**Hand-over note: backplane for a dry etcher's input/output rack**

The customer builds dry etchers. It needs a passive backplane circuit board that joins six plug-in cards behind it to the cables and DC supplies in front. About 200 a year, spares included. It is a mid-priced product: cost matters, but a stopped etcher costs more.

**Cage** (seen from the front, from the centre of the fixings)
- Opening 206 x 232 mm, centred. Fixings at x = ±97 and y = 89, 0, -89.
- Right: M3 screws through the board. Left: vertical M4 screws, axes 6.5 mm behind the board. Cable clips need M3 threads there, 8 mm in front.
- Slots every 30 mm from y = 104 down, within 0.5 mm. Half-pitch card plugs at x = 2.3 (60, four of 100, 80 contacts) and x = 76.5 (40 contacts, none in slot 4). They seat 11.5 mm behind the board.
- Room: 13 mm behind, 32 mm in front under the transport cover. Mass under 600 g.

**Cables**
- Ribbon plugs to IEC 60603-13, 14.8 mm high: five 50-way, one 26-way.
- Three 25-way D-subs; shielded half-pitch plugs, two 50-way and one 100-way; five two-pole power plugs, 6.2 mm pitch.
- Seven M3 supply lugs, up to 7 mm wide, with their own screws.

**Power**
- 24 V 6 A, 5 V 5 A, ±15 V 1 A each. Under 2 W lost; under 20 °C rise on the 24 V rail.
- A reversed supply must not harm the cards. The supplies shut down when shorted; the cards carry fuses.

**Handling**
- Cards push in with 70 N, ribbon plugs with 75 N. The board may bend 2 mm.
- Ribbon plugs must survive a 100 N tug, yet come off by hand: 75 N to free, under 40 N a finger, lifted at least 3 mm.
- Clean rack air, 5 to 50 °C. Work is done with the power off.

The etchers run for twenty years. Discontinued latching connectors have hurt the customer before, so the 50-way ribbon connectors must stay obtainable to its own drawings.

**Design reasoning**

### What the cards and cables already decide

The plugs fix most of the board's faces. The cards bring 5 x 40 + 60 + 4 x 100 + 80 = 740 contacts. The cables bring 568, on 18 connectors. What remains open is how these share one sheet, how stiff the sheet is, how it is held at the left, and how a ribbon plug is kept in and let out.

The supplies carry 24 x 6 + 5 x 5 + 2 x 15 = 199 W through the board. The hardest mechanical cases are a 75 N push on a plug, a 100 N tug on a ribbon and a finger on a stuck plug.

### Cable rows between the slots

Every connector has soldered tails that come out on the other face. A cable connector directly behind a card socket would want the same holes. I therefore put the main cable rows 15 mm below the slots, halfway to the next. A D-sub flange is 12.55 mm wide, which leaves about 5.7 mm between it and the nearest card-socket tails. A 6 mm solder nozzle can follow each row.

The 50-way ribbon headers go on the left, with the 26-way header, the D-subs and one 50-way shielded socket to their right. The other two shielded sockets, the power headers and the supply terminals fill the bottom. Two ribbon headers, level with the upper and middle fixings, sit 5 mm further in than the others. Their open levers then stay over 4 mm clear of the posts for the cable clips. The price is in the top row, where the 50-way and 26-way headers face each other: with both levers open, only about 0.3 mm remains between them, and with the play in their pivots they may touch. The 26-way header must therefore move 1 mm to the right before release.

### A 2.4 mm sheet without a stiffener

The board is FR4, 202 x 228 x 2.4 mm, with 5 mm chamfers. In the cage opening it has 2 mm to spare above and below.

A 2 mm sheet could bend up to 2.3 mm under a 75 N push if its fixings let it tilt, 0.3 mm too far. If half its stiffness comes from the connectors, which gain none, 2.4 mm brings this down to 2.3 / (0.5 + 0.5 x (2.4/2)³) = 1.7 mm. A 1.6 mm sheet has only (1.6/2.4)³ = 0.30 of the bending stiffness. A 3.2 mm sheet is stiffer, but most connector tails are 3.3 mm long and would barely reach through it. At 2.4 mm they stand out 0.9 mm, enough for a solder fillet. The card sockets are bought with board locks for this thickness. A 2 mm aluminium backing plate of the same outline would add about 250 g to a board of about 515 g, which breaks the 600 g limit.

Six copper layers, not in the model yet, are to carry signals on both faces, the seven rails in planes between them and frame earth round the edge. Four layers would squeeze all seven rails into two planes. The board is etched, laminated, drilled, plated and routed. Holes are sized by lead: 1.3 mm for the diodes' 1.0 mm leads, 0.7 mm for the 0.35 mm square tails.

### Reversed supplies

A diode in series with each rail would block a reversed supply, but at about 0.9 V it would lose 5.4 W on the 24 V rail alone. Instead a 6 A diode lies across each of the four supplies. It blocks in normal use and clamps a reversed supply, which then shuts down. A 1 µF capacitor across the same supply shunts noise. The board has no fuse, so this protection depends on the supplies really shutting down, not just limiting their current.

The supply lugs go on a seven-pole barrier block at 9.5 mm pitch. Its walls are 1.2 mm thick and leave 8.3 mm for a 7 mm lug. Square collars pass each screw's torque to the block, which spreads it over all seven soldered tails.

### Holding the left edge

The cage's M4 screws run parallel to the board, so something behind it must turn the corner. A bracket bent from 1.5 mm sheet would hold only about two turns of an M4 thread, so it would need nuts. I use a 10 mm brass cube with a 1.5 mm boss: 1.5 + 5 puts the cross hole on the 6.5 mm axis. A bought hexagon standoff, 8 mm high, screws through the board into the block. One joint thus clamps the board and gives the clip its M3 thread. The stud reaches 3.6 mm into the block, 1.2 diameters, and stops 0.9 mm short of the cross hole.

### Letting a ribbon plug out by hand

A plain header leaves the user pulling on the ribbon with 75 N, and only the contacts' friction resists a tug. Two levers per header do both jobs. The plug presses their toes down, which swings hooks over its back. Spreading them lifts it out.

- **Force.** Each lever lifts 37.5 N at about 9.9 mm from its pivot. A finger near the top, 16 mm up, needs 37.5 x 9.9 / 16 = 23 N. A taller lever would need less, but would use up the room under the transport cover; the tip stands 27.5 mm off the board.
- **Lift.** A swing of 25° raises the toe 3.8 mm above the header's floor.
- **Tug.** Each hook takes 50 N at 2.45 mm inboard of the pivot, an opening moment of 122 N mm. Small pips on the lever click into windows in the header and should hold about 160 N mm, an estimate still to be tested. With the pivot 3 mm further out the moment would be 272 N mm, too much for the pips even with a friction of 0.1 at the hook. The housing itself is held down only by its grip on the 50 posts, up to 2 N on each, which must still be worked out.

The pips also replace a return spring, which would add a part to every lever.

### Which connectors to make

At 200 boards a year, standard connectors are bought. The 50-way ribbon header is the exception, because it must stay obtainable. Its housing (1,000 a year) and levers (2,000 a year) are moulded in glass-filled flame-retardant PBT. Pin strips and steel grooved pins are bought. The pins are common stock; the strip, with its 1.5 mm bar and 16.8 mm posts, needs a drawing too.

This costs more than buying whole headers: I estimate 19,000 dollars for the two moulds. The hole pattern is standard, so a bought header still fits if the customer changes its mind. The 26-way header, 200 a year, is bought whole.

The housing has 0.6° draft and is cored from below to a 1.6 mm floor. Two slides form its pivot holes and windows. The lever is moulded flat, parted in its middle plane.

### Order of assembly

1. Test the bare board. Insert diodes and capacitors.
2. Insert D-subs and shielded sockets and screw them down from the rear, so that a pull on a cable passes through the screws into the laminate.
3. Press pin strips into the 50-way housings, add levers, drive in the pivots. Insert these headers, then the 26-way header, power headers and barrier block.
4. Solder selectively, row by row. A wave would fill the card sockets' empty holes.
5. Snap in the card sockets from the rear and solder them.
6. Wash, then fit locking posts, blocks and standoffs. Test every circuit for continuity and isolation.

### Check against the brief

| Target | Verdict |
|---|---|
| Opening 206 x 232 mm | Met: 203 x 228 mm. The blocks overhang the left edge by 1 mm and keep 1 mm from the cage |
| 13 mm behind, 32 mm in front | Met: 11.5 and 27.5 mm |
| Cage fixings, M4 axis, clip threads | Met: on the given centres, 6.5 mm behind and 8 mm in front |
| Slots within 0.5 mm | Met on the drawing; tails float about 0.13 mm in their holes and the board 0.1 mm on its screws; drilling to be tested |
| Plugs and lugs | Met: 740 and 568 contacts on the plugs' patterns; 8.3 mm between the terminals' walls for 7 mm lugs |
| Under 600 g | Met: about 515 g; six full 35 µm copper layers would add at most 70 g, net of the laminate they replace |
| Under 2 W lost, under 20 °C rise | To be worked out once the copper is laid out, then tested, in air at 50 °C; I expect under 1 W |
| Reversed supply | To be tested with the customer's supplies |
| Bend under 2 mm | To be tested under a 75 N push. A card's 70 N at the top slot, 15 mm beyond the fixings, is still to be calculated. Estimate for the 75 N push: 0.4 to 1.0 mm with all six fixings tight, but up to 1.7 mm if they let the board tilt |
| Under 40 N a finger | To be tested: 23 N for the plug, and about 10 N for the pips if both peaks coincide |
| Lift of 3 mm | Met: 3.8 mm |
| 100 N tug | To be tested, with the pips and the posts' grip |
| 50-way headers to own drawings | Met for housing and lever; pins are common stock, the strip's drawing is open |
| Mid price | Not costed as a whole; board, connectors and assembly need quotes |
| Twenty years, 5 to 50 °C | Not shown: the customer must say how often plugs come out, then pips and levers need a wear test |

Two weak spots remain in the latch. A 50 N finger on a stuck plug may bring the lever's foot to about 156 MPa, and a 30 N side knock the tower's cheek to about 138 MPa. The plastic breaks near 200 MPa in bending at room temperature, but is weaker at 50 °C, so neither is shown to hold, least of all as a daily load. Foot and cheek must be checked with the warm strength, and thickened if it falls short.

design.py (build123d, millimetres) builds the pieces and their assembly, and ends with product, the parts list, where each made piece names the folder of its shop programs. Its other words: bodies: what moves as one, the first standing still; joins: how the copies of a body hold; joints: a tree, each at 0 in the pose drawn; holds_by: the pair that keeps a setting, or hand, or load; stops: copies that meet at the end of a range; order: each copy with the way it comes from, and how far; show: about six seconds of the product at work; stands: false if it is held, hung or bolted down; mounted: what a wall, door or bench holds; part_of: the larger machine; yearly: how many are made in a year; spec: the ratings, loads, sizes and flows of such a product.

FILE: design.py
"""Passive backplane of a dry etcher: six card slots on the rear, cable and power connectors on the front."""
from math import cos, radians, sin, tan

from build123d import *


# Board
BOARD_W, BOARD_H, BOARD_T, CORNER = 202, 228, 2.4, 5
MOUNT_X, MOUNT_YS, MOUNT_M = 97, (89, 0, -89), 3
UNC_4_40 = 2.84
THREAD_PITCH = {2: 0.4, 2.5: 0.45, UNC_4_40: 0.635, 3: 0.5, 4: 0.7}
SCREW_PLAY = 0.2
GRID, HALF, TAIL_ROW = 2.54, 1.27, 1.905
TAIL, FINE_TAIL = 3.3, 0.35
FINE_HOLE, PIN_HOLE, DIODE_HOLE, POWER_HOLE, LOCK_HOLE, SHELL_HOLE = 0.7, 1.0, 1.3, 1.8, 2.4, 3.2

# Mounting block and standoff
BLOCK, BLOCK_M, BOSS_D, BOSS_H = 10, 4, 7.5, 1.5
STANDOFF_AF, STANDOFF_L = 5.5, 8
STANDOFF_STUD, STANDOFF_BORE = 6, 6  # the stud is set in the block with thread lock
REAR = BLOCK + BOSS_H
FRONT = REAR + BOARD_T

# Places of the connectors: reference: (contacts, x, y)
SLOT_PITCH, TOP_SLOT, IO_X, BUS_X, SHELL_X = 30, 104, 2.3, 76.5, 34.5
RIBBON_X, RIBBON_INSET_X = -48, -43
SLOT = [TOP_SLOT - k * SLOT_PITCH for k in range(6)]
ROW = [y - SLOT_PITCH / 2 for y in SLOT]
CARD_SOCKETS = {f"J{k + 1}": (40, BUS_X, SLOT[slot]) for k, slot in enumerate((0, 1, 2, 4, 5))}
CARD_SOCKETS |= {f"J{k + 6}": (n, IO_X, SLOT[k]) for k, n in enumerate((60, 100, 100, 100, 100, 80))}
RIBBONS = {"CN1": (50, RIBBON_INSET_X, ROW[0]), "CN3": (50, RIBBON_X, ROW[1]), "CN5": (50, RIBBON_X, ROW[2]),
           "CN7": (50, RIBBON_INSET_X, ROW[3]), "CN9": (50, RIBBON_X, ROW[4]), "CN2": (26, SHELL_X, ROW[0])}
DSUBS = {"CN4": (25, SHELL_X, ROW[1]), "CN6": (25, SHELL_X, ROW[2]), "CN10": (25, SHELL_X, ROW[4])}
SHIELDED = {"CN8": (50, SHELL_X, ROW[3]), "CN16": (50, -62, -98), "CN15": (100, -9.3, ROW[5])}
POWERS = {f"CN{11 + 2 * j + i}": (2, x, y) for j, y in enumerate((-50.3, -75.7)) for i, x in enumerate((-83.5, -65.8))}
POWERS["CN17"] = (2, -20.3, -98)
BARRIERS = {"TB1": (7, 42, -97)}
CAPACITORS = {f"C{k + 1}": (2, x, -87) for k, x in enumerate((66.2, 46, 28.9, 13.7))}
DIODES = {f"D{k + 1}": (2, x, -108.7) for k, x in enumerate((65.7, 45.5, 27.6, 14.9))}

# Card socket: two-row board-to-board face at 1.27 pitch. Lengths named END reach beyond the last contact
CARD_END, CARD_W, CARD_FOOT_L, CARD_FOOT_H = 8.8, 8.2, 4.4, 5.5
CARD_RAIL, CARD_NOSE_END, CARD_NOSE_W = (3, 4.8), 3.8, 5.8
CARD_GROOVE, CARD_GROOVE_PITCH, CARD_KEY, CARD_DIMPLE = (1.6, 0.4), 25.4, 1, (1.6, 0.3)
CARD_SLOT_END, CARD_SLOT_W = 1.5, 2.6
LOCK_END, LOCK_W, LOCK_T, LOCK_H, LOCK_PRONG = 6.75, 5, 0.5, 0.8, 2.3
LOCK_SLIT, LOCK_BARB = 1.3, 3  # each board lock is a fork, whose barbs spring out behind the board
BLADE_W, BLADE_T, BLADE_H, SLOT_DEPTH = 0.6, 0.4, 4.5, 5

# Ribbon header: IEC 60603-13 face, 6.5 deep with posts of 6, so that the plug's ribbon clears the rim
RIB_END, RIB_W, RIB_H, RIB_TOWER_H, RIB_RAMP, RIB_CHAMFER = 10.65, 8.7, 14, 17.5, 1.2, 0.3
RIB_CAVITY_END, RIB_CAVITY_W, RIB_PIN, RIB_PIN_TOP, RIB_PIN_POINT = 3.75, 6.3, 0.64, 13.5, 0.5
RIB_KEY_W, RIB_KEY_Z, RIB_KEYS = 4.2, 7.8, {50: (-11.43, 11.43), 26: (0,)}
RIB_MARK, RIB_MARK_DEPTH, RIB_SLIT_W, RIB_SLIT_Z = 1.6, 0.15, 1, 11
RIB_FLOOR, RIB_LEAD, RIB_LEAD_H = 7.5, (1, 0.45), 1.2  # the mouth flares at its ends and sides
DRAFT, SHUT_OFF, RIB_FLOOR_T, RIB_FLOOR_R = 0.6, 3, 1.6, 0.3
RIB_HOLLOW_W, RIB_HOLLOW_R, RIB_WEB_T, RIB_WEB_PITCH = 5.9, 0.7, 0.9, 5 * GRID
# The pin strip is pressed in until its bar meets the cross webs, and the posts' corners bite into round holes
BAR_W, BAR_H, BAR_PLAY, POST_HOLE, POST_LEAD = 5, 1.5, 0.25, 0.8, 0.2

# Latch lever; outlines and heights count from the pivot, which lies nearly under the hook, so that a pull hardly turns it
PIVOT_END, PIVOT_Z, PIVOT_D = 6, 10, 1.5
PIVOT_L, PIVOT_GROOVE, PIVOT_CHAMFER, LEVER_EYE = 8, 0.2, 0.2, 1.7  # the pin's grooved half grips one cheek
LEVER_W, LEVER_GRIP_W, LEVER_SLOT_L, LEVER_STEP_Z, LEVER_SILL_Z, LEVER_PLAY = 2.4, 3.6, 10.4, -1.5, -5.6, 0.15
LEVER_ROOT_R, HOOK_ROOT_R, LEVER_SWING = 1.5, 0.6, 25  # the top row's facing levers clear each other when both are open
LEVER_FACE, LEVER_NECK, LEVER_BACK, LEVER_HEAD_Z, LEVER_TOP = -1.9, -1, 4.1, 9, 17.5
LEVER_HEAD_W, LEVER_EDGE_R, HOOK_W, HOOK_Z = 4, 0.5, 3.2, 12.7
LEVER_GRIP = [(LEVER_BACK, 1.4), (LEVER_BACK, LEVER_HEAD_Z), (LEVER_NECK, LEVER_HEAD_Z), (LEVER_FACE, 7.5)]
LEVER_HEAD = [LEVER_GRIP[1], (3.4, 15.8), (1.6, LEVER_TOP), (LEVER_NECK, LEVER_TOP), LEVER_GRIP[2]]
LEVER_HOOK = [(LEVER_NECK, 15), (-3.7, 14.1), (-3.7, HOOK_Z), (LEVER_NECK, HOOK_Z)]  # set for a plug 14.8 high with its strain relief
# The foot is as wide as the grip. Its thinner toe lies between the rows of posts, and lifts the plug by 3.8
FOOT_Z, SOLE_Z, TOE_W, TOE_SLOT_L, WELL_L = -2.9, -8.3, 1.5, 6, 7.5
LEVER_FOOT = [(LEVER_FACE, FOOT_Z), (-4.2, FOOT_Z), (-1.6, SOLE_Z), (0, SOLE_Z), (1.8, -5.8), (1.8, -0.5)]
LEVER_TOE = [LEVER_FOOT[1], (-9.5, -3), (-9.1, -4.4), (-5.7, SOLE_Z), LEVER_FOOT[2]]
LEVER_HEEL = [LEVER_GRIP[0], (LEVER_FACE, 0), LEVER_FOOT[4], (LEVER_BACK, -3.5)]
# Shut, the sole rests in its well; open, a lug meets the end of a pocket in each cheek
POCKET_L, POCKET_Z, LUG_W, LUG_ZS = 6.4, 2.8, 5, (4.1, 7.1)
# Detent: the cheeks spring apart over flat-topped pips, and the rims of their windows press the lever shut
WINDOW, WINDOW_R, WINDOW_X, WINDOW_Z = (1.5, 2), 0.3, -0.6, 5.6
PIVOT_WINDOW, PIVOT_WINDOW_DEPTH = (2, 2.6), 0.6
PIP_D, PIP_SPAN, PIP_OFFSET = (2.2, 0.8), 5.7, 0.2

# D-sub socket: IEC 60807-3 face, shell B
DSUB_PITCH, DSUB_ROWS, DSUB_FIX = 2.77, 2.84, 47.04
DSUB_FLANGE, DSUB_FLANGE_Z, DSUB_FLANGE_T = (53.03, 12.55), 6.3, 0.8
DSUB_NOSE, DSUB_SLOPE, DSUB_R, DSUB_TOP = (38.35, 7.87), 10, 2.5, 13.2
DSUB_BASE, DSUB_BASE_H, DSUB_BOSS_D = (40.6, 10.4), 2, 5
DSUB_NOTCH, DSUB_NOTCH_SPAN = (2.2, 1.2), 44
DSUB_CAVITY, DSUB_ENTRY = 1.5, 2
DSUB_BORE, DSUB_SETBACK, DSUB_TAIL = 1.0, 1.5, 0.7
SHELL_T, SHELL_BLEND = 0.45, 0.7

# Shielded socket: half-pitch ribbon-contact face at 1.27 pitch
HP_FIX, HP_M, HP_POST_M = {50: 46.5, 100: 77.5}, {50: 3, 100: UNC_4_40}, {50: 2.5, 100: 2}
HP_END, HP_W, HP_FRAME_END, HP_FRAME_W, HP_BASE_END, HP_NOSE_END, HP_SLOPE = 11, 10, 10, 7.6, 2.8, 2.4, 15
# The 100-contact socket is of a lower series, with a slimmer, sharper nose, a seam round it and grooved ends
HP_BASE_H, HP_FLANGE_Z, HP_FACE, HP_TOP = {50: 4, 100: 3.4}, {50: 6.2, 100: 5.2}, {50: 8, 100: 7.2}, {50: 13.5, 100: 12.5}
HP_NOSE_W, HP_R, HP_FRAME_R, HP_TAB_PITCH = {50: 6.6, 100: 6.2}, {50: 1.2, 100: 0.8}, {50: 2, 100: 0.5}, {50: 12, 100: 24.5}
HP_SEAM, HP_SEAM_OUT, HP_GROOVE, HP_GROOVE_PITCH = 0.3, 0.8, (0.6, 1), 3
HP_SLOT_END, HP_SLOT_W, HP_WINDOW, HP_WINDOW_ROWS, HP_TAB, HP_TABS = 0.9, 2.6, 0.6, 4.2, (2.6, 0.4, 1.4), 3
HP_NOTCH, HP_NOTCH_END, HP_RECESS, HP_RECESS_END = (2.2, 1, 1.2), 5.2, (1, 0.4, 2), 1.2

# Locking posts, flush with their sockets' noses: (stud's thread, its length under the washers, thread for the plug's screw,
# across flats, height, washers' thickness)
POST_STUD, POST_BORE, POST_WASHER_D = 2.7, 4, 5.3
LARGE_POST = (UNC_4_40, 3.5, UNC_4_40, 4.8, 6.1, 1.3)  # the D-sub's standard 3/16 inch screw lock
MIDDLE_POST, SMALL_POST = (HP_POST_M[50], POST_STUD, 2.5, 4.8, 5.5, 0.8), (HP_POST_M[100], POST_STUD, 2, 3.5, 5.3, 1.3)
# Screws with captive washers: thread: (head, head height, plain washer, spring washer's thickness)
SCREWS, WASHER_T = {UNC_4_40: (4.6, 1.8, 5.3, 0.6), 3: (5.5, 2, 6, 0.7)}, 0.5
SCREW_L = {UNC_4_40: 6.35, 3: 8}

# Power header: two keyed cavities at 6.2 pitch
PWR_PITCH, PWR_BODY, PWR_CAVITY, PWR_CAVITY_R = 6.2, (7, 13.6, 14.2), 4.8, 1.8
PWR_FOOT, PWR_RIB, PWR_CATCH, PWR_CATCH_Z = (1.6, 1.6, 2), (2.8, 0.8), (3, 1, 2.5), 9
PWR_FLOOR, PWR_TAB, PWR_TAB_TOP, POWER_TAIL = 3, (0.6, 1.5), 10.5, 4.2

# Barrier block: takes M3 ring lugs at 9.5 pitch; its seven M3 x 6 washer screws go in with the supply cable
TB_PITCH, TB_L, TB_W, TB_TOP_W, TB_STEP, TB_H = 9.5, 83.5, 14.4, 9.5, (3, 4.6), 8.7
TB_WALL_T, TB_WALL_H, TB_NOTCH_Z, TB_NOTCH_R = 1.2, 17.5, 15.8, 0.5
TB_PLATE, TB_TAB, TB_M, TB_SINK_D, TB_FIX_D = (7.2, 6.8, 0.8), (4.6, 0.9), 3, 4, 4.2
TB_COLLAR, TB_WELL_Z = (4.6, 1.5), 2  # square, so that the block takes the screw's torque

# Dipped capacitor and glass bead diode
LEAD_PITCH, LEAD_D, LEAD_TAIL = 10.16, 0.7, 4
CAP_BODY, CAP_R = (12, 3.8, 10.3), 1.5
BEAD_D, BEAD_L, BEAD_LEAD_D, LEAD_BEND = 3.4, 4.4, 1, 1.2

UP = (Align.CENTER, Align.CENTER, Align.MIN)
DOWN = (Align.CENTER, Align.CENTER, Align.MAX)
CUT = Mode.SUBTRACT


def spaced(count, pitch):
    return [(k - (count - 1) / 2) * pitch for k in range(count)]


def along_x(count, pitch, z=0):
    return [(x, 0, z) for x in spaced(count, pitch)]


def length(n, pitch, end):
    """Length over two rows of n contacts in all, with `end` more at each end."""
    return (n / 2 - 1) * pitch + 2 * end


# Hole patterns seen from the front, in the order of the pin numbers
def staggered_pins(n):
    return [(x, (row - k % 2) * TAIL_ROW) for row in (-0.5, 1.5) for k, x in enumerate(spaced(n // 2, HALF))]


def ribbon_pins(n):
    return [(x, y) for x in spaced(n // 2, GRID) for y in spaced(2, GRID)]


def dsub_pins(n=25):
    return [(x, y) for count, y in zip((n // 2 + 1, n // 2), spaced(2, DSUB_ROWS)) for x in spaced(count, DSUB_PITCH)]


def power_pins(n=2):
    return [(0, y) for y in spaced(n, PWR_PITCH)]


def barrier_pins(n=7):
    return [(-x, 0) for x in spaced(n, TB_PITCH)]


def lead_pins(n=2):
    return [(-x, 0) for x in spaced(n, LEAD_PITCH)]


PIN_FIELDS = [(CARD_SOCKETS, staggered_pins, FINE_HOLE), (SHIELDED, staggered_pins, FINE_HOLE), (RIBBONS, ribbon_pins, PIN_HOLE),
              (DSUBS, dsub_pins, PIN_HOLE), (POWERS, power_pins, POWER_HOLE), (BARRIERS, barrier_pins, POWER_HOLE),
              (CAPACITORS, lead_pins, PIN_HOLE), (DIODES, lead_pins, DIODE_HOLE)]
PLACES = {ref: (x, y) for family, _, _ in PIN_FIELDS for ref, (_, x, y) in family.items()}
# Fixing holes: reference: (centres, hole)
FIXINGS = {ref: (length(n, HALF, LOCK_END), LOCK_HOLE) for ref, (n, _, _) in CARD_SOCKETS.items()}
FIXINGS |= {ref: (DSUB_FIX, SHELL_HOLE) for ref in DSUBS}
FIXINGS |= {ref: (HP_FIX[n], SHELL_HOLE) for ref, (n, _, _) in SHIELDED.items()}
FIXINGS |= {ref: ((n + 1) * TB_PITCH, TB_FIX_D) for ref, (n, _, _) in BARRIERS.items()}
MOUNTS = [(x, y) for x in (-MOUNT_X, MOUNT_X) for y in MOUNT_YS]


def keystone(size, slope, radius, inset=0):
    """Outline of a D shell, its long side toward -y."""
    wide, high = size
    sharp = wide + 2 * radius * (1 / tan(radians(45 - slope / 2)) - 1)
    with BuildSketch(mode=Mode.PRIVATE) as outline:
        Trapezoid(sharp, high, 90 - slope)
        fillet(outline.vertices(), radius)
        if inset:
            offset(amount=-inset)
    return outline.sketch


def make_board():
    with BuildPart() as board:
        with BuildSketch() as outline:
            Rectangle(BOARD_W, BOARD_H)
            chamfer(outline.vertices(), CORNER)
            with Locations(MOUNTS):
                Circle((MOUNT_M + SCREW_PLAY) / 2, mode=CUT)
            for ref, (centres, hole) in FIXINGS.items():
                with Locations(PLACES[ref]), Locations(along_x(2, centres)):
                    Circle(hole / 2, mode=CUT)
        extrude(amount=BOARD_T)
        for family, pins, hole in reversed(PIN_FIELDS):
            with Locations([(x + u, y + v) for n, x, y in family.values() for u, v in pins(n)]):
                Hole(hole / 2, 2 * BOARD_T)
    return board.part


def make_mounting_block():
    """Origin on the boss's face, which bears on the board."""
    with BuildPart() as block:
        Cylinder(BOSS_D / 2, BOSS_H, align=DOWN)
        with Locations((0, 0, -BOSS_H - BLOCK / 2)):
            Box(BLOCK, BLOCK, BLOCK)
            Cylinder(BLOCK_M / 2, BLOCK, rotation=(90, 0, 0), mode=CUT)  # tapped M4 for a screw of the card cage
        Hole(MOUNT_M / 2, BOSS_H + BLOCK / 2)  # tapped M3 for the standoff
    return block.part


def hexagon_post(flats, height):
    with BuildPart(mode=Mode.PRIVATE) as post:
        Cylinder(0.59 * flats, height, align=UP)
        chamfer(post.edges().filter_by(GeomType.CIRCLE), 0.08 * flats)
        with BuildSketch():
            RegularPolygon(flats / 2, 6, major_radius=False, rotation=30)
        extrude(amount=height, mode=Mode.INTERSECT)
    return post.part


def make_standoff():
    with BuildPart() as standoff:
        add(hexagon_post(STANDOFF_AF, STANDOFF_L))
        Cylinder(MOUNT_M / 2, STANDOFF_STUD, align=DOWN)
        with Locations((0, 0, STANDOFF_L)):
            Hole(MOUNT_M / 2, STANDOFF_BORE)
    return standoff.part


def make_locking_post(stud, stud_l, thread, flats, height, washers):
    with BuildPart() as post:
        add(Pos(Z=washers) * hexagon_post(flats, height - washers))
        Cylinder(POST_WASHER_D / 2, washers, align=UP)
        Cylinder(stud / 2, stud_l, align=DOWN)
        with Locations((0, 0, height)):
            CounterSinkHole(thread / 2, 0.6 * thread, POST_BORE, 90)
    return post.part


def make_socket_screw(thread):
    """Pan head screw with captive spring and plain washer; origin under the plain washer."""
    head_d, head_h, washer_d, spring_t = SCREWS[thread]
    under_head = WASHER_T + spring_t
    with BuildPart() as screw:
        with Locations((0, 0, under_head)):
            Cylinder(head_d / 2, head_h, align=UP)
            fillet(screw.edges().sort_by(Axis.Z)[-1], 0.6 * head_h)
            Cylinder(0.47 * head_d, spring_t, align=DOWN)
            Cylinder(thread / 2, SCREW_L[thread], align=DOWN)
        Cylinder(washer_d / 2, WASHER_T, align=UP)
        with BuildSketch(Plane.XY.offset(under_head + head_h)):
            Rectangle(thread, thread / 4)
            Rectangle(thread / 4, thread)
        extrude(amount=-0.7 * head_h, mode=CUT)
    return screw.part


def make_card_socket(n):
    with BuildPart() as socket:
        with Locations(along_x(2, length(n, HALF, CARD_END) - CARD_FOOT_L)):
            Box(CARD_FOOT_L, CARD_W, CARD_FOOT_H, align=UP)
        with BuildSketch(Plane.XY.offset(CARD_RAIL[0])):
            Rectangle(length(n, HALF, CARD_END), CARD_W)
        extrude(amount=CARD_RAIL[1] - CARD_RAIL[0])
        with BuildSketch(Plane.XY.offset(CARD_RAIL[1])) as nose:
            Rectangle(length(n, HALF, CARD_NOSE_END), CARD_NOSE_W)
            chamfer(nose.vertices().group_by(Axis.Y)[-1], CARD_KEY)  # keys the card's plug
            with GridLocations(CARD_GROOVE_PITCH, CARD_NOSE_W - CARD_GROOVE[1], 1 + n // 100, 2):
                Rectangle(*CARD_GROOVE, mode=CUT)
        extrude(amount=REAR - CARD_RAIL[1])
        with Locations((0, 0, REAR)):
            Box(length(n, HALF, CARD_SLOT_END), CARD_SLOT_W, SLOT_DEPTH, align=DOWN, mode=CUT)
        with Locations(along_x(2, length(n, HALF, LOCK_END))):
            Box(LOCK_T, LOCK_PRONG, CARD_FOOT_H, align=UP, mode=CUT)
        with Locations(along_x(2, length(n, HALF, CARD_END) - CARD_DIMPLE[1], CARD_FOOT_H / 2)):
            Cylinder(CARD_DIMPLE[0] / 2, CARD_DIMPLE[1], rotation=(0, 90, 0), mode=CUT)
    return socket.part


def make_card_contacts(n):
    with BuildPart() as contacts:
        with BuildSketch(Plane.XY.offset(-TAIL)), Locations([(x, -y) for x, y in staggered_pins(n)]):
            Rectangle(FINE_TAIL, FINE_TAIL)
        extrude(amount=TAIL + CARD_RAIL[0])
        with BuildSketch(Plane.XY.offset(REAR - SLOT_DEPTH)), GridLocations(HALF, CARD_SLOT_W - BLADE_T, n // 2, 2):
            Rectangle(BLADE_W, BLADE_T)
        extrude(amount=BLADE_H)
        with BuildSketch(*[Plane.YZ.offset(x) for x in spaced(2, length(n, HALF, LOCK_END))]):  # board locks
            Polygon((LOCK_SLIT / 2, -TAIL), (LOCK_PRONG / 2 - 0.15, -TAIL), (LOCK_BARB / 2, -BOARD_T), (LOCK_PRONG / 2, -BOARD_T),
                    (LOCK_PRONG / 2, CARD_FOOT_H), (LOCK_SLIT / 2, CARD_FOOT_H), align=None)
            with Locations((0, CARD_FOOT_H + LOCK_H / 2)):
                Rectangle(LOCK_W, LOCK_H)
            mirror(about=Plane.YZ)
        extrude(amount=LOCK_T / 2, both=True)
    return contacts.part


def ribbon_hollow(n):
    """Cored room under the header's floor, with cross webs and a lead-in for each post."""
    long, high, upright = length(n, GRID, GRID / 2 + BAR_PLAY) + 2 * BAR_H * tan(radians(SHUT_OFF)), RIB_FLOOR - RIB_FLOOR_T, UP[1:]
    with BuildPart(mode=Mode.PRIVATE) as hollow:
        with BuildSketch(Plane.YZ) as section:
            Trapezoid(RIB_HOLLOW_W, high, 90 - DRAFT, align=upright)
            fillet(section.vertices().group_by(Axis.Y)[-1], RIB_HOLLOW_R)
        extrude(amount=long, both=True)
        with BuildSketch(Plane.XZ):
            Trapezoid(long, high, 90 - SHUT_OFF, align=upright)
            with Locations([(x, high) for x in spaced(n // 12, RIB_WEB_PITCH)]):
                Trapezoid(RIB_WEB_T, high - BAR_H, 90 - DRAFT, rotation=180, align=upright, mode=CUT)
        extrude(amount=RIB_W, both=True, mode=Mode.INTERSECT)
        with Locations((0, 0, high)), Locations(ribbon_pins(n)):
            Cone(POST_HOLE / 2 + POST_LEAD, POST_HOLE / 2, 2 * POST_LEAD, align=UP)
    return hollow.part


def make_ribbon_header(n, windows=True):
    cavity, span = length(n, GRID, RIB_CAVITY_END), length(n, GRID, PIVOT_END)
    walls, well_w, pivots = cavity - 4 * RIB_RAMP, LEVER_GRIP_W + 2 * LEVER_PLAY, along_x(2, span)
    # Key slots, slits that free the towers, toe slots, wells, stepped lever slots, pockets: floor, places, size
    rooms = [(RIB_KEY_Z, [(x, -RIB_W / 2) for x in RIB_KEYS[n]], (RIB_KEY_W, RIB_CAVITY_W)),
             (RIB_SLIT_Z, along_x(2, walls - RIB_SLIT_W), (RIB_SLIT_W, RIB_W)),
             (PIVOT_Z + SOLE_Z, along_x(2, length(n, GRID, -GRID / 2)), (TOE_SLOT_L, GRID - RIB_PIN)),
             (PIVOT_Z + SOLE_Z, along_x(2, span - LEVER_SLOT_L + WELL_L), (WELL_L, well_w)),
             (PIVOT_Z + LEVER_SILL_Z, pivots, (LEVER_SLOT_L, LEVER_W + 2 * LEVER_PLAY)),
             (PIVOT_Z + LEVER_STEP_Z, pivots, (LEVER_SLOT_L, well_w + 2 * (LEVER_STEP_Z - SOLE_Z) * tan(radians(DRAFT)))),
             (PIVOT_Z + POCKET_Z, pivots, (POCKET_L, LUG_W + 2 * LEVER_PLAY))]
    with BuildPart() as header:
        with BuildSketch():
            Rectangle(length(n, GRID, RIB_END), RIB_W)
        extrude(amount=RIB_TOWER_H, taper=DRAFT)
        chamfer(header.edges().group_by(Axis.Z)[-1], RIB_CHAMFER)
        with BuildSketch(Plane.XZ):  # the walls drop between the end towers
            top, foot = walls / 2 + RIB_RAMP, walls / 2
            Polygon((-foot, RIB_H), (foot, RIB_H), (top, RIB_TOWER_H), (-top, RIB_TOWER_H), align=None)
        extrude(amount=RIB_W, both=True, mode=CUT)
        with BuildSketch(Plane.XY.offset(RIB_FLOOR)):  # plug cavity
            Rectangle(cavity, RIB_CAVITY_W)
        extrude(amount=RIB_TOWER_H, taper=-DRAFT, mode=CUT)
        fillet(header.edges().filter_by(Axis.X).group_by(Axis.Z)[1], RIB_FLOOR_R)
        for z, places, size in rooms:
            with BuildSketch(Plane.XY.offset(z)), Locations(places):
                Rectangle(*size)
            extrude(amount=RIB_TOWER_H, taper=-DRAFT, mode=CUT)
        for long, rim in ((walls - 2 * RIB_SLIT_W, RIB_H), (cavity, RIB_TOWER_H)):  # lead-in for the plug
            with BuildSketch(Plane.XY.offset(rim - RIB_LEAD_H)):
                Rectangle(long, RIB_CAVITY_W)
            with BuildSketch(Plane.XY.offset(rim)):
                Rectangle(long + 2 * RIB_LEAD[0], RIB_CAVITY_W + 2 * RIB_LEAD[1])
            loft(ruled=True, mode=CUT)
        add(ribbon_hollow(n), mode=CUT)
        with Locations(ribbon_pins(n)):
            Cylinder(POST_HOLE / 2, RIB_FLOOR, align=UP, mode=CUT)
        with BuildSketch(Plane.XZ.offset(RIB_W / 2)), Locations((ribbon_pins(n)[0][0] + RIB_MARK, RIB_H - RIB_MARK / 3)):  # arrow at pin 1
            RegularPolygon(RIB_MARK, 3, rotation=-90)
        extrude(amount=-RIB_MARK_DEPTH - RIB_H * tan(radians(DRAFT)), mode=CUT)
        if windows:
            with BuildSketch(Plane.XZ):
                with Locations([(x, PIVOT_Z) for x in spaced(2, span)]):
                    Circle(PIVOT_D / 2)
                with Locations([(x, PIVOT_Z + WINDOW_Z) for x in spaced(2, span + 2 * WINDOW_X)]):
                    RectangleRounded(*WINDOW, WINDOW_R)
            extrude(amount=RIB_W, both=True, mode=CUT)
            with BuildSketch(*[Plane.XZ.offset(y) for y in spaced(2, RIB_W)]), Locations([(x, PIVOT_Z) for x in spaced(2, span)]):
                RectangleRounded(*PIVOT_WINDOW, WINDOW_R)
            extrude(amount=PIVOT_WINDOW_DEPTH, both=True, mode=CUT)
    return header.part


def make_ribbon_pins(n):
    with BuildPart() as pins:
        with BuildSketch(Plane.XY.offset(RIB_PIN_POINT - TAIL)), Locations(ribbon_pins(n)):
            Rectangle(RIB_PIN, RIB_PIN)
        extrude(amount=TAIL + RIB_PIN_TOP - 2 * RIB_PIN_POINT)
        extrude(pins.faces().filter_by(Plane.XY), RIB_PIN_POINT, taper=20)
    return pins.part


def make_ribbon_bar(n):
    """The pin strip's plastic bar."""
    with BuildPart() as bar:
        with BuildSketch():
            Rectangle(length(n, GRID, GRID / 2), BAR_W)
            with Locations(ribbon_pins(n)):
                Rectangle(RIB_PIN, RIB_PIN, mode=CUT)
        extrude(amount=BAR_H)
    return bar.part


def make_latch_lever():
    """Origin on the pivot. The plug presses the toe down and so swings the hook over its back; opening lifts it off its contacts."""
    swing = radians(LEVER_SWING)
    open_stop = [((POCKET_L / 2 - z * sin(swing)) / cos(swing), z) for z in LUG_ZS]
    with BuildPart() as lever:
        with BuildSketch(Plane.XZ):
            Polygon(*LEVER_HEEL, align=None)
        extrude(amount=LEVER_W / 2, both=True)
        with BuildSketch(Plane.XZ):
            Polygon(*LEVER_TOE, align=None)
        extrude(amount=TOE_W / 2, both=True)
        with BuildSketch(Plane.XZ) as grip:
            Polygon(*LEVER_GRIP, *LEVER_FOOT, align=None)
            fillet(grip.vertices().sort_by_distance(LEVER_FOOT[0])[0], LEVER_ROOT_R)
        extrude(amount=LEVER_GRIP_W / 2, both=True)
        with BuildSketch(Plane.XZ) as head:
            Polygon(*LEVER_HEAD, align=None)
            fillet(head.vertices().sort_by(Axis.Y)[2:], LEVER_EDGE_R)
        extrude(amount=LEVER_HEAD_W / 2, both=True)
        with BuildSketch(Plane.XZ) as hook:
            Polygon(*LEVER_HOOK, LEVER_HEAD[-1], LEVER_HEAD[0], align=None)
            fillet(hook.vertices().sort_by_distance(LEVER_HOOK[-1])[0], HOOK_ROOT_R)
        extrude(amount=HOOK_W / 2, both=True)
        with BuildSketch(Plane.XZ):
            Polygon(*open_stop, *[(LEVER_FACE, z) for z in reversed(LUG_ZS)], align=None)
        extrude(amount=LUG_W / 2, both=True)
        with Locations([Location((WINDOW_X + PIP_OFFSET, side * LUG_W / 2, WINDOW_Z), (-90 * side, 0, 0)) for side in (-1, 1)]):
            Cone(PIP_D[0] / 2, PIP_D[1] / 2, (PIP_SPAN - LUG_W) / 2, align=UP)
        Cylinder(LEVER_EYE / 2, LEVER_GRIP_W, rotation=(90, 0, 0), mode=CUT)
    return lever.part


def make_lever_pivot():
    """Driven in from -y, plain end first; drawn with the burrs of its three grooves pressed back."""
    with BuildPart() as pivot:
        Cylinder(PIVOT_D / 2, PIVOT_L, rotation=(90, 0, 0))
        chamfer(pivot.edges().filter_by(GeomType.CIRCLE), PIVOT_CHAMFER)
        with BuildSketch(Plane.XZ), PolarLocations(PIVOT_D / 2, 3, 90):
            RegularPolygon(PIVOT_GROOVE, 3, rotation=180)
        extrude(amount=PIVOT_L / 2, mode=CUT)
    return pivot.part


def make_dsub_shell():
    face = DSUB_FLANGE_Z + DSUB_FLANGE_T
    with BuildPart() as shell:
        with BuildSketch(Plane.XY.offset(DSUB_FLANGE_Z)):
            RectangleRounded(*DSUB_FLANGE, 1.2)
            with GridLocations(DSUB_NOTCH_SPAN, DSUB_FLANGE[1] - DSUB_NOTCH[1], 2, 2):
                Rectangle(*DSUB_NOTCH, mode=CUT)
        extrude(amount=DSUB_FLANGE_T)
        extrude(Pos(Z=face) * keystone(DSUB_NOSE, DSUB_SLOPE, DSUB_R), DSUB_TOP - face)
        fillet(shell.faces().filter_by(Plane.XY).sort_by(Axis.Z)[1].inner_wires()[0].edges(), SHELL_BLEND)
        extrude(Pos(Z=DSUB_BASE_H) * keystone(DSUB_BASE, DSUB_SLOPE, DSUB_R), DSUB_FLANGE_Z - DSUB_BASE_H)
        extrude(keystone(DSUB_NOSE, DSUB_SLOPE, DSUB_R, SHELL_T), DSUB_TOP, mode=CUT)
        with Locations(along_x(2, DSUB_FIX)):
            Cylinder(DSUB_BOSS_D / 2, DSUB_FLANGE_Z, align=UP)
            Hole(UNC_4_40 / 2)
    return shell.part


def make_dsub_insert():
    with BuildPart() as insert:
        extrude(keystone(DSUB_BASE, DSUB_SLOPE, DSUB_R), DSUB_BASE_H)
        extrude(keystone(DSUB_NOSE, DSUB_SLOPE, DSUB_R, SHELL_T), DSUB_TOP)
        with Locations((0, 0, DSUB_TOP)), Locations(dsub_pins()):
            CounterSinkHole(DSUB_CAVITY / 2, DSUB_ENTRY / 2)
    return insert.part


def make_dsub_contacts():
    mouth = DSUB_TOP - DSUB_SETBACK
    with BuildPart() as contacts:
        with Locations(dsub_pins()):
            Cylinder(DSUB_CAVITY / 2, mouth, align=UP)
            Cylinder(DSUB_TAIL / 2, TAIL, align=DOWN)
            with Locations((0, 0, mouth)):
                Hole(DSUB_BORE / 2, SLOT_DEPTH)
    return contacts.part


def shielded_nose(n, inset=0):
    return keystone((length(n, HALF, HP_NOSE_END), HP_NOSE_W[n]), HP_SLOPE, HP_R[n], inset)


def make_shielded_shell(n):
    face = HP_FACE[n]
    with BuildPart() as shell:
        with BuildSketch(Plane.XY.offset(HP_FLANGE_Z[n])):
            RectangleRounded(length(n, HALF, HP_END), HP_W, 0.6)
        extrude(amount=face - HP_FLANGE_Z[n])
        extrude(Pos(Z=face) * shielded_nose(n), HP_TOP[n] - face)
        fillet(shell.faces().filter_by(Plane.XY).sort_by(Axis.Z)[1].inner_wires()[0].edges(), SHELL_BLEND)
        with BuildSketch():
            RectangleRounded(length(n, HALF, HP_FRAME_END), HP_FRAME_W, HP_FRAME_R[n])
        extrude(amount=HP_FLANGE_Z[n])
        with Locations((0, 0, HP_BASE_H[n])), GridLocations(HP_TAB_PITCH[n], HP_FRAME_W + HP_TAB[1], HP_TABS, 2):
            Box(*HP_TAB, align=UP)  # clinched tabs
        Box(length(n, HALF, HP_BASE_END), HP_W, HP_BASE_H[n], align=UP, mode=CUT)
        with GridLocations(length(n, HALF, HP_NOTCH_END), HP_FRAME_W - HP_NOTCH[1], 2, 2):
            Box(*HP_NOTCH, align=UP, mode=CUT)
        extrude(shielded_nose(n, SHELL_T), HP_TOP[n], mode=CUT)
        if n == 100:
            seam = shielded_nose(n, -HP_SEAM_OUT - HP_SEAM) - shielded_nose(n, -HP_SEAM_OUT)
            extrude(Pos(Z=face) * seam, -HP_SEAM, mode=CUT)
            with GridLocations(length(n, HALF, HP_FRAME_END) - HP_GROOVE[0], HP_GROOVE_PITCH, 2, 2):
                Box(*HP_GROOVE, HP_FLANGE_Z[n], align=UP, mode=CUT)
        with Locations(along_x(2, HP_FIX[n])):
            Hole(HP_POST_M[n] / 2)
            Cylinder(HP_M[n] / 2, face - POST_STUD, align=UP, mode=CUT)
    return shell.part


def make_shielded_insert(n):
    with BuildPart() as insert:
        Box(length(n, HALF, HP_BASE_END), HP_FRAME_W, HP_BASE_H[n], align=UP)
        with Locations((0, 0, HP_BASE_H[n])), GridLocations(length(n, HALF, HP_RECESS_END), HP_FRAME_W - HP_RECESS[1], 2, 2):
            Box(*HP_RECESS, align=DOWN, mode=CUT)
        extrude(shielded_nose(n, SHELL_T), HP_TOP[n])
        with BuildSketch(Plane.XY.offset(HP_TOP[n])):
            Rectangle(length(n, HALF, HP_SLOT_END), HP_SLOT_W)
            with GridLocations(HALF, HP_WINDOW_ROWS, n // 2, 2):
                Rectangle(HP_WINDOW, HP_WINDOW)
        extrude(amount=-SLOT_DEPTH, mode=CUT)
    return insert.part


def make_shielded_contacts(n):
    with BuildPart() as contacts:
        with BuildSketch(), Locations(staggered_pins(n)):
            Rectangle(FINE_TAIL, FINE_TAIL)
        extrude(amount=-TAIL)
        with BuildSketch(Plane.XY.offset(HP_TOP[n] - SLOT_DEPTH)), GridLocations(HALF, HP_SLOT_W - BLADE_T, n // 2, 2):
            Rectangle(BLADE_W, BLADE_T)
        extrude(amount=BLADE_H)
    return contacts.part


def make_power_header():
    wide, long, high = PWR_BODY
    with BuildPart() as header:
        Box(*PWR_BODY, align=UP)
        with Locations((0, -(long + PWR_RIB[1]) / 2)):
            Box(*PWR_RIB, high, align=UP)
        with Locations([((wide + PWR_FOOT[0]) / 2, y) for y in spaced(3, (long - PWR_FOOT[1]) / 2)]):
            Box(*PWR_FOOT, align=UP)
        with BuildSketch(Plane.YZ), Locations((long / 2, PWR_CATCH_Z)):  # ramp for the plug's latch
            Polygon((0, 0), (PWR_CATCH[1], 0), (0, PWR_CATCH[2]), align=None)
        extrude(amount=PWR_CATCH[0] / 2, both=True)
        with BuildSketch(Plane.XY.offset(PWR_FLOOR)) as cavities:
            with Locations(power_pins()):
                Rectangle(PWR_CAVITY, PWR_CAVITY)
            fillet(cavities.vertices().group_by(Axis.X)[0], PWR_CAVITY_R)
        extrude(amount=high, mode=CUT)
        with Locations(power_pins()):
            Box(*PWR_TAB, PWR_FLOOR, align=UP, mode=CUT)
    return header.part


def make_power_tabs():
    with BuildPart() as tabs:
        with Locations((0, 0, -POWER_TAIL)), Locations(power_pins()):
            Box(*PWR_TAB, POWER_TAIL + PWR_TAB_TOP, align=UP)
    return tabs.part


def make_barrier_block(n=7):
    with BuildPart() as block:
        with BuildSketch(Plane.YZ):
            Polygon((0, 0), (TB_W / 2, 0), (TB_W / 2, TB_STEP[0]), (TB_TOP_W / 2, TB_STEP[1]), (TB_TOP_W / 2, TB_H), (0, TB_H), align=None)
            mirror(about=Plane.YZ)
        extrude(amount=TB_L / 2, both=True)
        with BuildSketch(*[Plane.YZ.offset(x) for x in spaced(n + 1, TB_PITCH)]) as wall:
            Rectangle(TB_W, TB_WALL_H, align=(Align.CENTER, Align.MIN))
            fillet(wall.vertices().group_by(Axis.Y)[-1], 0.8)
            with Locations([(y, TB_NOTCH_Z) for y in spaced(2, TB_W)]):  # notches for a clip-on cover
                Circle(TB_NOTCH_R, mode=CUT)
        extrude(amount=TB_WALL_T / 2, both=True)
        with Locations(barrier_pins(n)):
            Box(*PWR_TAB, TB_WELL_Z, align=UP, mode=CUT)
            with Locations((0, 0, TB_WELL_Z)):
                Box(TB_COLLAR[0], TB_COLLAR[0], TB_H, align=UP, mode=CUT)
        with Locations(along_x(2, (n + 1) * TB_PITCH)):
            Hole(TB_FIX_D / 2)
    return block.part


def make_barrier_terminals(n=7):
    top = TB_H + TB_PLATE[2]
    with BuildPart() as terminals:
        with BuildSketch(Plane.XY.offset(TB_H)), Locations(along_x(n + 2, TB_PITCH)):
            RectangleRounded(*TB_PLATE[:2], 1)
            with Locations((0, (TB_PLATE[1] + TB_TAB[1]) / 2)):
                Rectangle(*TB_TAB)
        extrude(amount=TB_PLATE[2])
        with Locations((0, 0, TB_WELL_Z)), Locations(barrier_pins(n)):  # tapped collar and solder tail
            Box(TB_COLLAR[0], TB_COLLAR[0], TB_H - TB_WELL_Z, align=UP)
            Box(*PWR_TAB, TB_WELL_Z + POWER_TAIL, align=DOWN)
        with Locations((0, 0, top)), Locations(barrier_pins(n)):
            CounterSinkHole(TB_M / 2, TB_SINK_D / 2, top - TB_WELL_Z - TB_COLLAR[1], 120)
        with Locations(along_x(2, (n + 1) * TB_PITCH)):
            Hole(TB_FIX_D / 2)
    return terminals.part


def make_capacitor():
    with BuildPart() as capacitor:
        Box(*CAP_BODY, align=UP)
        fillet(capacitor.edges().filter_by_position(Axis.Z, CAP_R, CAP_BODY[2]), CAP_R)
    return capacitor.part


def make_capacitor_leads():
    with BuildPart() as leads, Locations(lead_pins()):
        Cylinder(LEAD_D / 2, LEAD_TAIL, align=DOWN)
    return leads.part


def make_diode():
    x, z = LEAD_PITCH / 2, BEAD_D / 2
    with BuildPart() as diode:
        with BuildLine(Plane.XZ):
            FilletPolyline((x, -LEAD_TAIL), (x, z), (-x, z), (-x, -LEAD_TAIL), radius=LEAD_BEND)
        with BuildSketch(Plane.XY.offset(-LEAD_TAIL)), Locations((x, 0)):
            Circle(BEAD_LEAD_D / 2)
        sweep()
        with BuildSketch(Plane.XY.offset(z)):
            Ellipse(BEAD_L / 2, BEAD_D / 2)
            split(bisect_by=Plane.XZ)
        revolve(axis=Axis((0, 0, z), (1, 0, 0)))
    return diode.part


def on_front(family, n=None):
    return [Pos(x, y, FRONT) for count, x, y in family.values() if n in (None, count)]


def on_rear(n):
    return [Location((x, y, REAR), (180, 0, 0)) for count, x, y in CARD_SOCKETS.values() if count == n]


def at_pivots(n):
    return [place * Rot(Z=turn) * Pos(length(n, GRID, PIVOT_END) / 2, 0, PIVOT_Z) for place in on_front(RIBBONS, n) for turn in (180, 0)]


def on_flange(places, centres, z):
    return [place * Pos(at) for place in places for at in along_x(2, centres, z)]


def from_rear(places, centres):
    return [place * Rot(X=180) for place in on_flange(places, centres, -BOARD_T)]


def copies(piece, places):
    return [place * piece for place in places]

if __name__ == "__main__":
    dsubs, shielded_50, shielded_100 = on_front(DSUBS), on_front(SHIELDED, 50), on_front(SHIELDED, 100)
    dsub_face = DSUB_FLANGE_Z + DSUB_FLANGE_T
    small_screws = from_rear(dsubs, DSUB_FIX) + from_rear(shielded_100, HP_FIX[100])
    assembly = Compound(children=[
        Location((0, 0, REAR)) * make_board(),  # Board-1
        *copies(make_mounting_block(), [Pos(-MOUNT_X, y, REAR) for y in MOUNT_YS]),  # Mounting block
        *copies(make_standoff(), [Pos(-MOUNT_X, y, FRONT) for y in MOUNT_YS]),  # Standoff
        *copies(make_card_socket(40), on_rear(40)),  # Card socket 40
        *copies(make_card_contacts(40), on_rear(40)),  # Card contacts 40
        *copies(make_card_socket(60), on_rear(60)),  # Card socket 60
        *copies(make_card_contacts(60), on_rear(60)),  # Card contacts 60
        *copies(make_card_socket(80), on_rear(80)),  # Card socket 80
        *copies(make_card_contacts(80), on_rear(80)),  # Card contacts 80
        *copies(make_card_socket(100), on_rear(100)),  # Card socket 100
        *copies(make_card_contacts(100), on_rear(100)),  # Card contacts 100
        *copies(make_ribbon_header(50), on_front(RIBBONS, 50)),  # Ribbon header 50
        *copies(make_ribbon_pins(50), on_front(RIBBONS, 50)),  # Ribbon pins 50
        *copies(make_ribbon_bar(50), on_front(RIBBONS, 50)),  # Ribbon bar 50
        *copies(make_latch_lever(), at_pivots(50)),  # Latch lever
        *copies(make_lever_pivot(), [Pos(place.position) for place in at_pivots(50)]),  # Lever pivot
        *copies(make_ribbon_header(26), on_front(RIBBONS, 26)),  # Ribbon header 26
        *copies(make_ribbon_pins(26), on_front(RIBBONS, 26)),  # Ribbon pins 26
        *copies(make_latch_lever(), at_pivots(26)),  # Latch lever 26
        *copies(make_lever_pivot(), [Pos(place.position) for place in at_pivots(26)]),  # Lever pivot 26
        *copies(make_dsub_shell(), dsubs),  # Dsub shell
        *copies(make_dsub_insert(), dsubs),  # Dsub insert
        *copies(make_dsub_contacts(), dsubs),  # Dsub contacts
        *copies(make_shielded_shell(50), shielded_50),  # Shielded shell 50
        *copies(make_shielded_insert(50), shielded_50),  # Shielded insert 50
        *copies(make_shielded_contacts(50), shielded_50),  # Shielded contacts 50
        *copies(make_shielded_shell(100), shielded_100),  # Shielded shell 100
        *copies(make_shielded_insert(100), shielded_100),  # Shielded insert 100
        *copies(make_shielded_contacts(100), shielded_100),  # Shielded contacts 100
        *copies(make_locking_post(*LARGE_POST), on_flange(dsubs, DSUB_FIX, dsub_face)),  # Locking post
        *copies(make_locking_post(*MIDDLE_POST), on_flange(shielded_50, HP_FIX[50], HP_FACE[50])),  # Middle locking post
        *copies(make_locking_post(*SMALL_POST), on_flange(shielded_100, HP_FIX[100], HP_FACE[100])),  # Small locking post
        *copies(make_socket_screw(UNC_4_40), small_screws),  # Small socket screw
        *copies(make_socket_screw(HP_M[50]), from_rear(shielded_50, HP_FIX[50])),  # Socket screw
        *copies(make_power_header(), on_front(POWERS)),  # Power header
        *copies(make_power_tabs(), on_front(POWERS)),  # Power tabs
        *copies(make_barrier_block(), on_front(BARRIERS)),  # Barrier block
        *copies(make_barrier_terminals(), on_front(BARRIERS)),  # Barrier terminals
        *copies(make_capacitor(), on_front(CAPACITORS)),  # Capacitor
        *copies(make_capacitor_leads(), on_front(CAPACITORS)),  # Capacitor leads
        *copies(make_diode(), on_front(DIODES)),  # Diode
    ])


def named(piece, count):
    return [f"{piece}-{k + 1}" for k in range(count)]


def threads(d, z_from, z_to, xs=(0,), male=False):
    return [{"male": male, "d": d, "pitch": THREAD_PITCH[d], "from": [x, 0, z_from], "to": [x, 0, z_to]} for x in xs]


def thread_name(d):
    return "4-40 UNC" if d == UNC_4_40 else f"M{d}"


def locking_post(stud, stud_l, thread, flats, height, washers):
    return {"bought": f"connector jack post, stud {thread_name(stud)} x {stud_l + washers:g}, {thread_name(thread)} inside, "
                      f"{flats} across flats x {height - washers:g}, with lock washer", **NICKEL,
            "threads": threads(stud, 0, -stud_l, male=True) + threads(thread, height, height - POST_BORE)}


def socket_screw(kind, thread):
    return {"bought": f"{kind} head screw {thread_name(thread)} x {SCREW_L[thread]} with captive spring and plain washer", **STEEL,
            "threads": threads(thread, 0, WASHER_T + SCREWS[thread][-1] - SCREW_L[thread], male=True)}


def solder_in(bought, count, side, parts):
    """Lists a bought unit, whose first part is soldered to the board."""
    pieces.update({piece: {"bought": bought, **words} for piece, words in parts.items()})
    put = [copy for piece in parts for copy in named(piece, count)]
    joins.extend([copy, "Board-1", "solder"] for copy in put[:count])
    order.append({"put": put, "from": [0, 0, side], "travel": 35})


AIR_C = [5, 50]
BLACK = {"material": "PBT-GF30 V0", "finish": "black plastic"}
GOLD = {"material": "phosphor bronze", "finish": "gold"}
GILT_BRASS = {"material": "brass", "finish": "gold"}
NICKEL = {"material": "brass", "finish": "nickel"}
STEEL = {"material": "steel", "finish": "nickel"}
TINNED = {"material": "copper", "finish": "tin"}
pieces = {"Board": {"folder": "board", "material": "FR4", "finish": "#17603f plastic"},  # solder mask and tinned lands
          "Mounting block": {"folder": "mounting_block", "material": "brass C360", "finish": "nickel"},
          "Latch lever": {"folder": "latch_lever", **BLACK},
          "Lever pivot": {"bought": "grooved pin ISO 8745 1.5 x 8, half-length grooves, steel", **STEEL},
          "Standoff": {"bought": "male-female hexagon standoff M3 x 8 + 6, 5.5 across flats, brass", **NICKEL,
                       "threads": threads(MOUNT_M, 0, -STANDOFF_STUD, male=True) + threads(MOUNT_M, STANDOFF_L, STANDOFF_L - STANDOFF_BORE)},
          "Locking post": locking_post(*LARGE_POST), "Middle locking post": locking_post(*MIDDLE_POST),
          "Small locking post": locking_post(*SMALL_POST),
          "Socket screw": socket_screw("JIS B 1188 pan", HP_M[50]), "Small socket screw": socket_screw("fillister", UNC_4_40)}
# All joints are soldered selectively, row by row with a 6 mm nozzle: the front's parts once they are screwed down, then the rear's.
# The board passes no wave, so the card sockets' empty holes, the screws and the mounting squares take no solder.
joins, order = [], [{"put": ["Board-1"]}]
solder_in("glass bead rectifier diode 1N5809, 100 V 6 A, 125 A surge", len(DIODES), 1,
          {"Diode": {**TINNED, "finish": "#c2c1b4 plastic"}})  # a glass bead on tinned copper leads
solder_in("dipped film capacitor 1 uF 63 V, radial", len(CAPACITORS), 1,
          {"Capacitor leads": TINNED, "Capacitor": {"material": "epoxy", "finish": "#1f8fee plastic"}})
solder_in("D-sub socket connector, 25 contacts, upright, 5 A", len(DSUBS), 1,
          {"Dsub contacts": GOLD, "Dsub insert": BLACK,
           "Dsub shell": {**STEEL, "threads": threads(UNC_4_40, 0, DSUB_FLANGE_Z + DSUB_FLANGE_T, spaced(2, DSUB_FIX))}})
for n, centres in HP_FIX.items():
    face, ends = HP_FACE[n], spaced(2, centres)
    tapped = threads(HP_M[n], 0, face - POST_STUD, ends) + threads(HP_POST_M[n], face, face - POST_STUD, ends)
    solder_in(f"shielded half-pitch socket connector, {n} contacts, upright, 0.5 A", len(on_front(SHIELDED, n)), 1,
              {f"Shielded contacts {n}": GOLD, f"Shielded insert {n}": BLACK,
               f"Shielded shell {n}": {"material": "zinc", "finish": "nickel", "threads": tapped}})
order.append({"put": named("Socket screw", 4) + named("Small socket screw", 8), "from": [0, 0, -1], "travel": 15})
# Each 50-pin header, 1000 a year, is a moulded shroud with two levers round a bought pin strip; it is also sold whole
strip = f"pin header 2x25, 2.54 mm pitch, straight, bar {BAR_H} high, posts {TAIL + RIB_PIN_TOP:g} long, gold on brass, 3 A"
pieces |= {"Ribbon header 50": {"folder": "ribbon_header_50", **BLACK}, "Ribbon bar 50": {"bought": strip, **BLACK},
           "Ribbon pins 50": {"bought": strip, **GILT_BRASS}}
for k, header in enumerate(named("Ribbon header 50", len(on_front(RIBBONS, 50))), 1):
    posts, bar = f"Ribbon pins 50-{k}", f"Ribbon bar 50-{k}"
    joins += [[posts, header, "press"], [posts, "Board-1", "solder"]]
    steps = [{"put": [header]}, {"put": [posts, bar], "from": [0, 0, -1], "travel": 15}]
    for end in (2 * k - 1, 2 * k):
        lever, pivot = f"Latch lever-{end}", f"Lever pivot-{end}"
        joins.append([pivot, header, "press"])
        steps += [{"put": [lever], "from": [0, 0, 1], "travel": 20}, {"put": [pivot], "from": [0, -1, 0], "travel": 12}]
    order += [{"group": f"header {k}", "steps": steps}, {"put": [f"@header {k}"], "from": [0, 0, 1], "travel": 35}]
# The single 26-pin header is bought whole, with its levers fitted
whole = "latch and eject ribbon header connector, IEC 60603-13, 26 pins, upright, long latches, 1 A"
solder_in(whole, 1, 1, {"Ribbon pins 26": GILT_BRASS, "Ribbon header 26": BLACK})
pieces |= {"Latch lever 26": {"bought": whole, **BLACK}, "Lever pivot 26": {"bought": whole, **STEEL}}
order[-1]["put"] += named("Latch lever 26", 2) + named("Lever pivot 26", 2)
joins += [[pivot, "Ribbon header 26-1", "press"] for pivot in named("Lever pivot 26", 2)]
levers = [(f"{lever}-{k + 1}", f"Ribbon header {n}-{k // 2 + 1}", place)
          for n, lever in ((50, "Latch lever"), (26, "Latch lever 26")) for k, place in enumerate(at_pivots(n))]
latches = {f"latch {k}": latch for k, latch in enumerate(levers, 1)}  # joint: (lever, header, place)
solder_in("power header connector, 2 poles at 6.2, upright, 10 A", len(POWERS), 1,
          {"Power tabs": {**TINNED, "material": "brass"}, "Power header": {"material": "PA6 V0", "finish": "#f1e9c4 plastic"}})
solder_in("barrier terminal block, 7 poles at 9.5, M3, solder tails, 15 A", len(BARRIERS), 1,
          {"Barrier terminals": {**NICKEL, "threads": threads(TB_M, TB_H + TB_PLATE[2], TB_WELL_Z + TB_COLLAR[1], spaced(7, TB_PITCH))},
           "Barrier block": BLACK})
for n in (40, 60, 80, 100):
    solder_in(f"half-pitch board-to-board socket connector, {n} contacts, upright, locks for {BOARD_T} mm board, 0.5 A", len(on_rear(n)), -1,
              {f"Card contacts {n}": {**GOLD, "finish": "tin"}, f"Card socket {n}": BLACK})  # tinned tails, gilt blades
    joins += [[contacts, "Board-1", "snap"] for contacts in named(f"Card contacts {n}", len(on_rear(n)))]
order += [{"put": named("Locking post", 6) + named("Middle locking post", 4) + named("Small locking post", 2), "from": [0, 0, 1], "travel": 30},
          {"put": named("Mounting block", 3), "from": [0, 0, -1], "travel": 20},
          {"put": named("Standoff", 3), "from": [0, 0, 1], "travel": 30}]

product = {
    "name": "Etcher backplane circuit board", "yearly": 200, "part_of": "dry etcher's card cage",
    "stands": False, "mounted": ["Board-1", *named("Mounting block", 3)],
    "pieces": pieces, "joins": joins, "order": order,
    "bodies": {"frame": ["Board-1"], **{name: [lever] for name, (lever, *_) in latches.items()}},
    # The detent holds a lever shut. Out of their windows its pips spread each cheek by 0.17, which holds it open; drawn rigid
    "joints": [{"name": name, "type": "hinge", "on": "frame", "moves": name, "at": list(place.position), "axis": list(place.y_axis.direction),
                "range": [0, LEVER_SWING], "holds_by": [header, lever]} for name, (lever, header, place) in latches.items()],
    "stops": [{"joint": name, "at": at, "between": [lever, header]} for name, (lever, header, _) in latches.items() for at in (0, LEVER_SWING)],
    "show": [{"move": dict.fromkeys(latches, angle), "seconds": 1.5} for angle in (LEVER_SWING, 0) * 2],
    # The board works in the control rack's air. It has no fuse: each supply shuts down when it is shorted or a diode clamps it,
    # and each card fuses what it takes and limits its outputs. The 24 V and 5 V rails reach no signal cable.
    # 24 V 6 A, 5 V 5 A and twice 15 V 1 A pass through it, with under 1 W lost; volts is the highest rail, watts the sum
    "spec": {"size": [BOARD_W / 2 + MOUNT_X + BLOCK / 2, BOARD_H, FRONT + PIVOT_Z + LEVER_TOP], "grams": 515,
             "volts": 24, "watts": 200, "range_c": AIR_C, "celsius": AIR_C, "ambient": AIR_C[1], "vacuum": [], "wetted": [], "meets": [],
             "mates": [["Board-1", f"holes {2 * MOUNT_X}"], ["Mounting block-1", "M4"], ["Standoff-1", "M3"], ["Barrier terminals-1", "M3"],
                       ["Locking post-1", "#4-40 UNC"], ["Dsub shell-1", "D-sub 25 socket"], ["Ribbon header 50-1", "IEC 60603-13 header, 50 pins"],
                       ["Ribbon header 26-1", "IEC 60603-13 header, 26 pins"], ["Shielded shell 50-1", "half-pitch socket, 50 contacts"],
                       ["Shielded shell 100-1", "half-pitch socket, 100 contacts"], ["Card socket 100-1", "half-pitch card socket"],
                       ["Power header-1", "two-pole power header"]],
             "loads": [{"on": "Card socket 100-3", "newtons": 70, "way": [0, 0, 1]}, {"on": "Dsub shell-2", "newtons": 60, "way": [0, 0, -1]},
                       {"on": "Ribbon header 50-3", "newtons": 75, "way": [0, 0, -1]}, {"joint": "latch 1", "newtons": 50}]},
}
